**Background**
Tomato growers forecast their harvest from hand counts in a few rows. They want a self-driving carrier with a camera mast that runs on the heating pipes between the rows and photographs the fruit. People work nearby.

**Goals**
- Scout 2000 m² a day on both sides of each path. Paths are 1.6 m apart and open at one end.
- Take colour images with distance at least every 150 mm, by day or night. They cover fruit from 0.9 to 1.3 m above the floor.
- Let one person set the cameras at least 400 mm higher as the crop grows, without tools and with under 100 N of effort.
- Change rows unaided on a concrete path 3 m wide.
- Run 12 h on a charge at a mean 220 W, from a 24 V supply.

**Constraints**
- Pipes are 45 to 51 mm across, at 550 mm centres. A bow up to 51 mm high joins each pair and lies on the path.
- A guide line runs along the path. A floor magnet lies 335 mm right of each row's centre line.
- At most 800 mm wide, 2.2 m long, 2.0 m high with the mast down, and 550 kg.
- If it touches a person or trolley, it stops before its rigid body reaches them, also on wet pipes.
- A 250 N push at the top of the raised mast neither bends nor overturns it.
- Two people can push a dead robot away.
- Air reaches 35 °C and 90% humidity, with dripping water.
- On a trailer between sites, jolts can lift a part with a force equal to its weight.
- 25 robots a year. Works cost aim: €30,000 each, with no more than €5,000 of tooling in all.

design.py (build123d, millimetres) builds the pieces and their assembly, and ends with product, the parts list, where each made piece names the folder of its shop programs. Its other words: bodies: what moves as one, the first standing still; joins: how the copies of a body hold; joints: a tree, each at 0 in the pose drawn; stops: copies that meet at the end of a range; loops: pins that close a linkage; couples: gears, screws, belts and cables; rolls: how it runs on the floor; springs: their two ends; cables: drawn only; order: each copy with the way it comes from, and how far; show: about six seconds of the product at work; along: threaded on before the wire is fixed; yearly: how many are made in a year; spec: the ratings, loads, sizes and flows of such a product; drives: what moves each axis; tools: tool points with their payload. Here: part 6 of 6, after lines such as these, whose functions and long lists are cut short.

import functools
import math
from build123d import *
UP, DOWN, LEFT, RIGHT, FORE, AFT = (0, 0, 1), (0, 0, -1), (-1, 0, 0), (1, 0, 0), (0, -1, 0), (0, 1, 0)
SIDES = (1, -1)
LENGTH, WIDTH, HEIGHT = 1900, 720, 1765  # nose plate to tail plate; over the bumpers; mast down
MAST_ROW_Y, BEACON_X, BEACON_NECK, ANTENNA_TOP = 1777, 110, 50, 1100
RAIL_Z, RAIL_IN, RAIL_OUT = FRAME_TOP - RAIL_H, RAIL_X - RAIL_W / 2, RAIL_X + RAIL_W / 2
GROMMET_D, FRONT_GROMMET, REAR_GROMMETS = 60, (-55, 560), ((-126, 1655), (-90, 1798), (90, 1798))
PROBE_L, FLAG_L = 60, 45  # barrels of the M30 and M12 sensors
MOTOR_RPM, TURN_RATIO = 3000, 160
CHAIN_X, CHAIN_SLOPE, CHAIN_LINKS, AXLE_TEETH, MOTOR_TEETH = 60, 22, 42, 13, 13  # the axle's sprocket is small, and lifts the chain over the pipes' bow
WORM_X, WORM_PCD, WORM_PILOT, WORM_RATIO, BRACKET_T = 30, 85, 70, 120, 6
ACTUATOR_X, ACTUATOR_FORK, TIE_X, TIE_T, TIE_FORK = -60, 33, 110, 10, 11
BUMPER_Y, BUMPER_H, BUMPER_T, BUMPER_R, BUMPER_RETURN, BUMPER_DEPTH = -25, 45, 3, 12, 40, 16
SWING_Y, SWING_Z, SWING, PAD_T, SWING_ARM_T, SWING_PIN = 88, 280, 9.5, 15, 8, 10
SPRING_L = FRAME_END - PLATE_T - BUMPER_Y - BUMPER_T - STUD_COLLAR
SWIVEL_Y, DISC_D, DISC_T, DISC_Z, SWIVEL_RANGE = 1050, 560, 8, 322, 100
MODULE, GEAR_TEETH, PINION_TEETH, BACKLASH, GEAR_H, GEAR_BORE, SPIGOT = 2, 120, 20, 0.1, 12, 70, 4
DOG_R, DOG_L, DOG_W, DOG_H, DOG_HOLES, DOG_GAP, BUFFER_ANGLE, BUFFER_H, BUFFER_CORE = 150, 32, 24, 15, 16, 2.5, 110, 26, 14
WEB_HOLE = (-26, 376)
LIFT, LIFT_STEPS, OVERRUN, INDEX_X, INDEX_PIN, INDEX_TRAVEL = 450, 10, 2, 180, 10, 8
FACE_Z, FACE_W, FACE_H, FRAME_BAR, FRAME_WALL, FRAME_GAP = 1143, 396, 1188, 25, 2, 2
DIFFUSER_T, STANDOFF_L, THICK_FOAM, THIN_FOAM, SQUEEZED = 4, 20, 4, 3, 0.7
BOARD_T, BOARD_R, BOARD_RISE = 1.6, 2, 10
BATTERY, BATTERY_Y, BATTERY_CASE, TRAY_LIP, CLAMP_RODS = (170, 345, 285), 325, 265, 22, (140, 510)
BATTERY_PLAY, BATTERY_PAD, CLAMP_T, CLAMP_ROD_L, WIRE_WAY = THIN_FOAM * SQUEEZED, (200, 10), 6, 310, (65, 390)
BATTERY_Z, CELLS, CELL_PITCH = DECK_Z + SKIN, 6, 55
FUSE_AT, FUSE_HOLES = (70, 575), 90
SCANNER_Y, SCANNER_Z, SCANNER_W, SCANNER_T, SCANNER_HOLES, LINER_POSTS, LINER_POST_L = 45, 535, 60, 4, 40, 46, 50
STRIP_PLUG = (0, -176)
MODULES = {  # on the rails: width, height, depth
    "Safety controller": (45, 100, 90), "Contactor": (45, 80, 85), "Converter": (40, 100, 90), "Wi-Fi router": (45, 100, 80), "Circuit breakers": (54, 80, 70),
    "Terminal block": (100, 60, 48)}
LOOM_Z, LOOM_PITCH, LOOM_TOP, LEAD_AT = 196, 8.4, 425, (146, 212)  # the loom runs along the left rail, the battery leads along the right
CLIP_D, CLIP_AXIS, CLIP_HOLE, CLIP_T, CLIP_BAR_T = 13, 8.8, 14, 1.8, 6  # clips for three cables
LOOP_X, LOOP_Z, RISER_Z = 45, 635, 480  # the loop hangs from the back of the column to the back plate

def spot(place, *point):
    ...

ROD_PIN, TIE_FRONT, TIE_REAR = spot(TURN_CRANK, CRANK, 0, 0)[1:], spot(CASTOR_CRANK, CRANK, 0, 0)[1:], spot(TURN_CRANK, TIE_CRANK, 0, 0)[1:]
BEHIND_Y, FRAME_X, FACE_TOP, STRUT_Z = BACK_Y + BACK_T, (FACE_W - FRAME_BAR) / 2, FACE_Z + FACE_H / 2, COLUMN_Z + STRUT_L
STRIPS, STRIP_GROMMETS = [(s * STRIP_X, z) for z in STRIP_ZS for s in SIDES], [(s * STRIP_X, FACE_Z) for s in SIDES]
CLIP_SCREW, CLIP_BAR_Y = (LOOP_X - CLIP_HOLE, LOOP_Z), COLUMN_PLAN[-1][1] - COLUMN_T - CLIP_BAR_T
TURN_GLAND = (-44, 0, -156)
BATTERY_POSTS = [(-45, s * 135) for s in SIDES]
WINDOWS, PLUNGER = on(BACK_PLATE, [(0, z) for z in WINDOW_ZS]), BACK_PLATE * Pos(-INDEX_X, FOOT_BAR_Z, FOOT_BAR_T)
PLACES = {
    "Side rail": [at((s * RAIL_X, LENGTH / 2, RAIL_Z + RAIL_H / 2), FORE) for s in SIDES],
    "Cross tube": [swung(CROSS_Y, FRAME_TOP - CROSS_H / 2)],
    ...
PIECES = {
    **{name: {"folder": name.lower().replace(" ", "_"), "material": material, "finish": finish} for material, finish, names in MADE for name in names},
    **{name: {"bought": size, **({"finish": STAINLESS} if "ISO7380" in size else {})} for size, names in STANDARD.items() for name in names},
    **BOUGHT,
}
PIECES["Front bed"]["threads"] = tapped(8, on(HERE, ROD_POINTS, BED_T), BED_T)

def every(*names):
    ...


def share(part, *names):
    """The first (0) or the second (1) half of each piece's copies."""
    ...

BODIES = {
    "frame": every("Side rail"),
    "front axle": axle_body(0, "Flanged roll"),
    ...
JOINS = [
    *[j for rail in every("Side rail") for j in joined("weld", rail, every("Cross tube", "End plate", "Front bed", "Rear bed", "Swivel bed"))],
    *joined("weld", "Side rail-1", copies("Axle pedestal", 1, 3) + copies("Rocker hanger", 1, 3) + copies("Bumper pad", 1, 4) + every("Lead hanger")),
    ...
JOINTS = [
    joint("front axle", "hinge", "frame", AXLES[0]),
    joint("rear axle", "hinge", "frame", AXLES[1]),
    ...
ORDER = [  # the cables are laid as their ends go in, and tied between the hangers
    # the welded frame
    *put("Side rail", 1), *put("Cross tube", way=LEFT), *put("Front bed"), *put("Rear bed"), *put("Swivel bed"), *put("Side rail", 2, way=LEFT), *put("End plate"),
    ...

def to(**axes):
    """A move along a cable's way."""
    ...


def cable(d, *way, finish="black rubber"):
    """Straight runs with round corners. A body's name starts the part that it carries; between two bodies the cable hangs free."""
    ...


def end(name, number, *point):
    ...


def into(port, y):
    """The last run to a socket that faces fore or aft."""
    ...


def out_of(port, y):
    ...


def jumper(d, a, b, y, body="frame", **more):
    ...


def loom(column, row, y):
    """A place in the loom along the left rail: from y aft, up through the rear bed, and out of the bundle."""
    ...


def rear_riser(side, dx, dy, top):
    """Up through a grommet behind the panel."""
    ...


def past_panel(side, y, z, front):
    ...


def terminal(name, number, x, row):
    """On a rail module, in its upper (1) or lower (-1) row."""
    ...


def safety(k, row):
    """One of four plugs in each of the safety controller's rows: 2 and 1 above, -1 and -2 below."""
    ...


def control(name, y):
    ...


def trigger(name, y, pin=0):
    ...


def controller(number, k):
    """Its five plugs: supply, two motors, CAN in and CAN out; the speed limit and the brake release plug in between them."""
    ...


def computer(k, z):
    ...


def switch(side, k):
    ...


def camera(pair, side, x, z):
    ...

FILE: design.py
def up_the_mast(k):
    """One of three in a bundle: up the ring's bore and the back of the column, and in a hanging loop to the head."""
    (dx, dy), x, turn = polar(3.48, 120 * k - 30), 9 * k - 9, LOOP_Z + LIFT / 2
    back, front = CLIP_BAR_Y - CLIP_AXIS + dy, BEHIND_Y + CLIP_AXIS - dy
    return (to(x=x), (x, SWIVEL_Y, 200), to(z=240), "turret", (x, SWIVEL_Y, 340), to(z=WEB_HOLE[1] + 9 * k - 9), to(x=dx - LOOP_X, y=back), to(z=turn + 55 - dx),
            to(x=LOOP_X - dx), to(z=turn - 15),
            "camera head", (LOOP_X - dx, front, LOOP_Z - 15), to(z=LOOP_Z + 35), to(x=64 - dx, z=LOOP_Z + 105), to(z=850))


def through_panel(side, dx, start, y):
    """From a module on the back of the panel, through a grommet to its front."""
    return *out_of(start, y), (side * WIRE_WAY[0] + dx, y, WIRE_WAY[1]), to(y=1670)


def along_leads(dx, dz, y):
    """A place in the bundle along the right rail."""
    return LEAD_AT[0] + dx, y, LEAD_AT[1] + dz


def down_the_loom(column, y):
    start, corner, top = loom(column, 2, y)
    return (start[0], corner["y"], top["z"]), to(z=start[2]), start


def under_rail(name, number, length, y, x):
    """From a sensor outside a side rail, along to y and in under the rail."""
    start = end(name, number, 0, 0, length + 4)
    clear = [to(y=start[1] + math.copysign(14, start[1] - y))] if name == "Bumper switch" else []
    return start, *clear, to(z=RAIL_Z - 10), to(y=y), to(x=x)


def marker_lead(number, dx, dz, y):
    """From a marker sensor, in under the right rail, with the leads to y, and across into the loom from below."""
    start, way = end("Marker sensor", number, 0, 0, PROBE_L + 4), loom(number, 0, y + 50)
    run = along_leads(dx, dz, start[1] + 15)
    return start, to(z=RAIL_Z - 10), to(x=run[0], y=start[1] - 15), run, to(y=y), to(x=100, z=175), to(x=way[0][0]), *way


def battery_lead(k, top):
    """Down the front grommet, and along the right rail."""
    (x, y), run = FRONT_GROMMET, along_leads(9 * k - 4.5, -2, 700)
    return (x + 6 - 12 * k, y + 7 - 14 * k, top), to(z=272), to(x=run[0]), run, to(y=1772 + 23 * k)


RED, GREY = {"finish": "red rubber"}, {"finish": "grey rubber"}
POSTS, OVER_POSTS = [end("Battery", n, *p, BATTERY[2]) for n in (1, 2) for p in BATTERY_POSTS], to(z=BATTERY_Z + BATTERY[2] + 42)
FUSE_STUDS = [end("Main fuse", 1, s * 22, 0, 34) for s in SIDES]

SWITCH_STUDS = [end("Main switch", 1, x, y, -45) for x, y in ((4, 5), (-4, 5), (0, -6))]  # two leads on the battery's side, one on the load's
SOCKET_PINS = [end("Charge socket", 1, x, y, -40) for x, y in ((7, 5), (-7, 5), (0, -11))]  # plus, minus and pilot
POWER_CABLES = [
    cable(8, POSTS[0], OVER_POSTS, to(x=POSTS[3][0]), POSTS[3], **RED),
    cable(8, POSTS[1], OVER_POSTS, to(x=FUSE_STUDS[0][0], y=FUSE_AT[1]), FUSE_STUDS[0], **RED),
    cable(8, FUSE_STUDS[1], to(z=400), *battery_lead(0, 400), *into(SWITCH_STUDS[0], 1772), **RED),
    cable(8, POSTS[2], OVER_POSTS, *battery_lead(1, OVER_POSTS["z"]), *rear_riser(1, 12, -3, 360), *into(terminal("Terminal block", 1, 40, -1), 1780)),
    cable(8, *out_of(SWITCH_STUDS[2], 1776), *rear_riser(1, -14, -17, 360), *into(terminal("Terminal block", 1, 20, -1), 1778), **RED),
    jumper(8, SOCKET_PINS[0], SWITCH_STUDS[1], 1778, **RED),
    cable(8, *out_of(SOCKET_PINS[1], 1782), *rear_riser(-1, -6, -16, 345), *into(terminal("Terminal block", 1, -20, -1), 1778)),
    jumper(10, terminal("Terminal block", 1, 10, 1), terminal("Contactor", 1, 8, -1), 1810),
    jumper(10, terminal("Contactor", 1, 12, 1), terminal("Contactor", 2, -14, 1), 1820),
    jumper(10, terminal("Contactor", 2, -8, -1), terminal("Circuit breakers", 1, 0, 1), 1810),
    jumper(9, terminal("Terminal block", 1, -30, 1), terminal("Circuit breakers", 2, 18, 1), 1822),
    *[cable(9, *out_of(terminal("Circuit breakers", 1, x, -1), y), *past_panel(-1, y, z, front), *into(controller(n, 0), front))
      for n, x, y, z, front in ((3, -18, 1810, 485, 1580), (1, 0, 1822, 635, 1600), (2, 18, 1834, 740, 1570))],
    jumper(6, terminal("Circuit breakers", 2, 18, -1), terminal("Converter", 1, -8, -1), 1805),
    cable(4, *out_of(end("Push button", 3, -4, 0, -46), 1790), to(x=-66), *rear_riser(-1, -22, -5, 380), *into(terminal("Circuit breakers", 2, -18, -1), 1790)),
    jumper(5, terminal("Converter", 1, 14, 1), safety(0, 2), 1832),
    jumper(4, terminal("Converter", 1, -12, 1), terminal("Wi-Fi router", 1, 5, 1), 1785),
    cable(6, *through_panel(1, 0, terminal("Converter", 1, 14, -1), 1785), to(z=440), *computer(6, 440)),
    cable(5, *out_of(terminal("Converter", 1, 14, -1.2), 1836), *past_panel(1, 1836, 610, 1640), *control("supply", 1640)),
    cable(6, *through_panel(-1, 4, terminal("Converter", 1, 4, -1), 1795), to(z=455), *down_the_loom(3, 1258), *up_the_mast(0), to(y=1240, z=1000), to(z=1180),
          *trigger("supply", 1240, -1)),
]
MOTOR_CABLES = [
    cable(10, end("Travel motor", 1, -185, -4, -72), to(x=-80), (-120, 1590, 168), to(y=1674), to(z=484), to(y=1585), *into(controller(3, 2), 1585)),
    cable(6, end("Travel motor", 1, -215, -4, -72), to(x=-90), (-132, 1575, 168), to(y=1673), to(z=486), to(y=1610), *into(controller(3, 1), 1610)),
    *[cable(8, "turn rocker", end("Turn motor", n, *TURN_GLAND), to(y=1082, z=123), to(z=175), "frame", (x, 1200, 198), to(y=y), *loom(column, 0, y),
            *into(controller(1, k), 1600))
      for n, x, y, column, k in ((2, -52, 1290, 3, 1), (1, 52, 1305, 4, 2))],
    cable(7, "actuator", end("Lift actuator", 1, 190, 0, -60), to(y=930), "frame", *loom(2, 2, 1010), *into(controller(2, 2), 1585)),
    cable(7, end("Swivel motor", 1, -135, 57, -30), to(y=1290), *loom(1, 2, 1350), *into(controller(2, 1), 1560)),
    cable(4, *out_of(end("Push button", 3, 4, 0, -46), 1776), to(x=-70), *rear_riser(-1, 8, -22, 400), *past_panel(-1, 1760, 560, 1612), *into(controller(1, 0.5), 1612)),
    jumper(5, control("drives", 0)[1], controller(3, 3), 1640),
    jumper(5, controller(3, 4), controller(1, 3), 1630),
    cable(5, *out_of(controller(1, 4), 1635), (35, 1635, 705), *into(controller(2, 3), 1635)),
]
SAFETY_CABLES = [
    cable(5, end("Emergency stop", 1, 0, 0, -48), to(z=785), *into(safety(1, 2), 1800)),
    cable(5, end("Push button", 2, 0, 0, -46), to(z=785), *into(safety(2, 2), 1812), **GREY),
    *[jumper(4, safety(k, 1), terminal("Contactor", n, dx, 1.25), y) for n, k, dx, y in ((1, 0, -10, 1778), (2, 1, 10, 1790))],
    *[cable(4, *out_of(safety(k, row), y), *past_panel(1, y, z, front), *way)
      for k, row, y, z, front, way in ((3, 2, 1790, 680, 1600, control("safety", 1600)), (3, 1, 1780, 645, 1620, control("rails", 1620)),
                                       (2, 1, 1802, 660, 1555, into(controller(1, 2.5), 1555)), (3, -1, 1776, 570, 1562, into(controller(3, 2.5), 1562)))],
    cable(6, end("Laser scanner", 1, 0, SCANNER_W / 2 + 6, 23), to(y=125), to(z=440), (30, 36, 340), to(z=236), to(y=150), along_leads(6.5, -8.8, 250), to(y=1520),
          (158, 1590, 196), to(y=1808), *rear_riser(1, 18, 10, 410), *into(safety(2, -1), 1812), **GREY),
    *[cable(4, *under_rail("Bumper switch", n, FLAG_L, 167, s * 158), to(z=213), to(y=200), run, to(y=1520), (s * 160, 1590, 212 - 10 * s), to(y=1816),
            *rear_riser(s, 15, 18, 395), *into(safety(2 + s, -2), 1832)) for n, s, run in ((1, 1, along_leads(0, -10, 225)), (2, -1, (-145, 260, 212)))],
    *[cable(4, *under_rail("Bumper switch", n, FLAG_L, 1780, s * 130), (s * 95, 1820, RAIL_Z - 10), *rear_riser(s, 5, 22, 380), *into(safety(1 + s, -2), 1837))
      for n, s in ((4, 1), (3, -1))],
    cable(4, *under_rail("Rail sensor", 1, PROBE_L, 232, -158), (-144, 290, 180), to(y=1520), (-158, 1590, 200), to(y=1806), *rear_riser(-1, 18, 8, 405),
          *into(safety(0, -1), 1822), **GREY),
    cable(4, *under_rail("Rail sensor", 2, PROBE_L, 1768, -108), to(y=1790, z=215), *rear_riser(-1, 22, 2, 415), *into(safety(1, -1), 1826), **GREY),
    cable(4, *out_of(SOCKET_PINS[2], 1797), *rear_riser(-1, -16, 3, 370), *into(end("Safety controller", 1, 0, -12, MODULES["Safety controller"][2]), 1828), **GREY),
]
SIGNAL_CABLES = [
    *[cable(5, end("Nose sensor", k + 1, 0, 0, -7), to(y=108 + 10 * k), *loom(k, 1, 108 + 10 * k), *control(f"nose {k + 1}", 1634 + 8 * k), **GREY) for k in range(3)],
    *[cable(5, *marker_lead(n, dx, dz, y), *control(f"marker {n}", 1660), **GREY) for n, dx, dz, y in ((1, -11.3, 0, 1262), (2, -7, -9, 1280))],
    cable(5, end("Swivel sensor", 1, 0, 0, FLAG_L + 4), along_leads(0, 7, SWIVEL_Y), to(y=1320), *loom(5, 0, 1320), *control("swivel 1", 1663), **GREY),
    cable(5, end("Swivel sensor", 2, 0, 0, FLAG_L + 4), to(z=LOOM_Z), *loom(5, 1, SWIVEL_Y - DOG_R), *control("swivel 2", 1650), **GREY),
    cable(5, end("Swivel sensor", 3, 0, 0, FLAG_L + 4), to(z=245), *loom(0, 2, SWIVEL_Y), *control("swivel 3", 1610), **GREY),
    cable(6, end("Guidance antenna", 1, 0, 180, 0), to(z=215), *loom(4, 1, 180), *control("front guidance", 1650), **GREY),
    cable(6, end("Guidance antenna", 2, 30, 180, 0), to(z=115), to(x=-147), *loom(0, 0, 1720), *control("rear guidance", 1615), **GREY),
    cable(6, end("Laser scanner", 1, 0, SCANNER_W / 2 + 6, 17), to(y=115), to(z=450), (-30, 36, 340), to(z=228), to(y=145), *loom(3, 1, 145), *computer(1, 450), **GREY),
    cable(6, *computer(0, 432)[::-1], *down_the_loom(4, 1275), *up_the_mast(1), *into(switch(1, 0), 1250), **GREY),
    cable(5, *control("trigger", 1570)[::-1], *down_the_loom(5, 1292), *up_the_mast(2), to(y=1255, z=1000), to(z=1215), *trigger("supply", 1255, 1), **GREY),
    cable(5, *control("computer", 1595)[::-1], *computer(4, 470), **GREY),
    cable(6, *through_panel(-1, -4, terminal("Wi-Fi router", 1, 0, -1), 1783), to(z=445), *computer(2, 445), **GREY),
    cable(5, end("Wi-Fi antenna", 1, 0, 0, -18), to(z=825), *into(terminal("Wi-Fi router", 1, -14, 1), 1815)),
    *[cable(5, end(piece, n, 0, 0, depth), to(z=z), *past_panel(1, y, z - 50, front), *control(name, front), **GREY)
      for piece, n, depth, name, y, z, front in (("Push button", 1, -46, "start", 1822, 770, 1610), ("Beacon base", 1, -14, "beacon", MAST_ROW_Y, 800, 1630))],
    cable(4, end("Fan", 1, -46, 0, 12), to(x=120), *past_panel(1, 1850, 550, 1650), *control("fan", 1650), **GREY),
]
HEAD_CABLES = [
    *[cable(5, "camera head", *out_of(camera(pair, s, 0, 7), 1262), *[(s * 42, 1262, FACE_Z + z) for z in (100, -100) if pair == 2], *into(switch(s, pair + 1), 1262),
            **GREY) for pair in range(3) for s in SIDES],
    *[jumper(3, camera(pair, 1, -7, -8), camera(pair, -1, 7, -8), 1248, "camera head") for pair in range(3)],
    *[cable(3, "camera head", *out_of(camera(pair, -1, -7, -8), 1250), to(x=x), (x, 1225, trigger(f"cameras {pair + 1}", 0)[0][2]), *trigger(f"cameras {pair + 1}", 1225))
      for pair, x in enumerate((-76, -68, -60))],
    *[cable(3, "camera head", *out_of(end("Flash strip", n, *STRIP_PLUG, BOARD_T), 1159), to(z=FACE_Z + math.copysign(2.5, z - FACE_Z)), to(y=y), to(z=1250),
            *trigger(f"flash {k}", y))
      for n, k, y, (_, z) in zip((1, 2, 3, 4), (2, 3, 1, 4), (1218, 1218, 1208, 1208), STRIPS)],
    cable(4, "camera head", end("Network switch", 1, -38, 40, 16), to(x=57), to(z=1200), *trigger("switch", 1213)),
]
CABLES = POWER_CABLES + MOTOR_CABLES + SAFETY_CABLES + SIGNAL_CABLES + HEAD_CABLES

product = {
    "name": "Greenhouse crop scouting robot",
    "yearly": 25,
    "pieces": PIECES,
    "bodies": BODIES,
    "joins": JOINS,
    "joints": JOINTS,
    "stops": [
        {"joint": "front bumper", "at": 0, "between": ["Bumper arm-1", "End plate-1"]},
        {"joint": "front bumper", "at": SWING, "between": ["Bumper stud-1", "End plate-1"]},
        {"joint": "rear bumper", "at": 0, "between": ["Bumper arm-3", "End plate-2"]},
        {"joint": "rear bumper", "at": SWING, "between": ["Bumper stud-3", "End plate-2"]},
        {"joint": "mast height", "at": -OVERRUN, "between": ["Guide block-1", "Guide rest-1"]},
        {"joint": "mast height", "at": LIFT + OVERRUN, "between": ["Guide block-3", "Lift stop-1"]},
    ],
    "loops": [
        {"between": ["actuator rod", "turn rocker"], "at": (ACTUATOR_X, *ROD_PIN), "axis": RIGHT},
        {"between": ["tie bar", "castor rocker"], "at": (TIE_X, *TIE_FRONT), "axis": RIGHT},
    ],
    "couples": [
        {"follows": "travel motor shaft", "drive": "rear axle", "between": ["Motor sprocket-1", "Axle sprocket-1"], "belt": "Chain-1"},
        {"follows": "swivel pinion", "drive": "mast swivel", "ratio": -GEAR_TEETH / PINION_TEETH, "between": ["Swivel pinion-1", "Swivel gear-1"]},
    ],
    # In a row the same axles run on the heating pipes, on their rolls, and the floor wheels hang free
    "rolls": {"along": FORE, "wheels": [[axle, tyre] for k, axle in enumerate(("front axle", "rear axle")) for tyre in share(k, "Floor tyre")], "driven_by": "rear axle"},
    "springs": [{"copy": copy, "from": [("front bumper", "rear bumper")[k // 2], spot(place, 0, 0, 0)], "to": ["frame", spot(place, 0, 0, SPRING_L)]}
                for k, (copy, place) in enumerate(zip(every("Bumper spring"), PLACES["Bumper spring"]))],
    "drives": [
        {"joint": "rear axle", "by": ["Travel motor-1", "Travel motor shaft-1"], "rated": 37, "peak": 92, "speed": round(6 * MOTOR_RPM / WORM_RATIO * MOTOR_TEETH / AXLE_TEETH),
         "brake": True},
        {"joint": "wheel lift", "by": ["Lift actuator-1", "Actuator rod-1"], "rated": 10000, "peak": 10000, "speed": 5,
         "brake": True},  # its screw locks itself
        {"joint": "right turn wheel", "by": ["Turn motor-1", "Turn motor shaft-1"], "rated": 21, "peak": 52, "speed": round(6 * MOTOR_RPM / TURN_RATIO), "brake": True},
        {"joint": "left turn wheel", "by": ["Turn motor-2", "Turn motor shaft-2"], "rated": 21, "peak": 52, "speed": round(6 * MOTOR_RPM / TURN_RATIO), "brake": True},
        {"joint": "mast swivel", "by": ["Swivel motor-1", "Swivel motor shaft-1"], "rated": 28, "peak": 56, "speed": 30,
         "brake": True},  # its worm locks itself
    ],
    "tools": [{"on": "Lens hood-2", "at": spot(WINDOWS[1], 0, 0, STANDOFF_L + DIFFUSER_T), "payload_kg": 0}],
    # Rails: 24 V, 60 A from the two batteries, through the main fuse and the main switch to the terminal block.
    #   The batteries give 159 Ah in 20 h and 120 in 5 h, so about 150 at the mean 9 A: 12 h at 220 W take 110 Ah, 73% of that, of a permitted 80%.
    #   Charging, 30 A: from the socket to the batteries' side of the main switch, under the main fuse; the robot may be switched off.
    #   Drives, 24 V, 60 A: through both contactors and three breakers (32, 32 and 16 A) to the three controllers.
    #   Clean 24 V, 10 A, from the converter: computer 2.5 A with the scanner, router 0.3 A, control board 1.2 A, camera head 3 A, safety controller 0.8 A.
    #   Converter (16 A) and brake release (4 A): a breaker each, and one is spare. The boards make their own 3.3 V and 5 V, 1 A.
    # Controller 1: both turn motors with their brakes and encoders, one 8 mm hybrid cable each, 8 A peak; while it is held, the button in the tail opens these brakes.
    # Controller 2: the lift actuator with its potentiometer (7 mm, 10 A), and the swivel motor with its encoder (7 mm, 4 A).
    # Controller 3, both channels: the travel motor (10 mm, 25 A peak), and its brake, encoder and clutch switch (6 mm).
    # Safety controller (4 to 6 mm). It has two kinds of stop, and one limit of speed:
    #   Latched stop: the stop button, each bumper switch and the charge socket's pilot, on inputs of their own, drop both contactors, and the brakes close.
    #     Only the reset button, wired to it alone, closes them again. With a bumper pressed, the held reset button lets the robot creep away from it.
    #   Protective stop: the scanner's field, through the safe stop inputs of controllers 1 and 3. The contactors stay in, and 2 s after the field is clear
    #     the beacon flashes and the robot goes on by itself. From a row that stays blocked for a minute it backs out, and takes the next.
    #   Fields, chosen by two lines in the scanner's 12-core lead (6 mm) from the rail sensors and the controllers' encoders: in the aisle 820 wide and 500 long;
    #     in a row 400 by 250, clear of the crop; in a turn 150 round the nose; backward none.
    #   Speed: 0.12 m/s every way, in a turn at the nose. The scanner looks over what lies low, so it never releases more: the bumpers guard every move.
    #     The gearing gives 0.13 m/s on the rolls and 0.16 on the turn wheels at most; the safely limited speed of controllers 1 and 3 holds the rest,
    #     and halves the travel motor's speed unless both rail sensors see the pipe. A turn is also held to the rated torque, 110 N at the nose.
    #     A day's 2000 m2 are 2500 m of row, in and out, and take 7 h with the changes of row.
    # Control board: three nose, two marker and three swivel sensors, the start button and beacon (5 mm each), the fan, the safety controller's state and its
    #   rail signal (4 mm); by CAN the guidance antennas (6 mm), the controllers and the computer (5 mm); one pulse line to the trigger board.
    # Trigger board: four flashes of 0.45 A and three pairs of cameras (3 mm), and the network switch, which feeds the cameras (5 mm).
    # Each cable but the single battery leads holds its return; cores that end at a neighbouring terminal aren't drawn
    "cables": CABLES,
    "order": ORDER,
    "show": [
        {"move": {"wheel lift": 47}, "seconds": 0.7},  # the turn wheels touch down; the rest of the stroke lifts the robot
        {"move": {"right turn wheel": 180, "left turn wheel": 180}, "seconds": 0.6},
        {"move": {"wheel lift": 0, "plunger": INDEX_TRAVEL}, "seconds": 0.6},
        {"move": {"mast height": 300}, "seconds": 0.8},
        {"move": {"plunger": 0}, "seconds": 0.2},
        {"move": {"mast swivel": 90}, "seconds": 0.8},
        {"move": {"rear axle": 360}, "light": True, "seconds": 1.2, "steady": True},
        {"move": {"mast swivel": -90}, "seconds": 1.1},
        {"move": {"rear axle": 0}, "light": True, "seconds": 1.2, "steady": True},
    ],
    "spec": {"size": [WIDTH, LENGTH - 2 * BUMPER_Y, HEIGHT], "grams": 480000, "volts": 24, "watts": 220, "run_hours": 12},
}
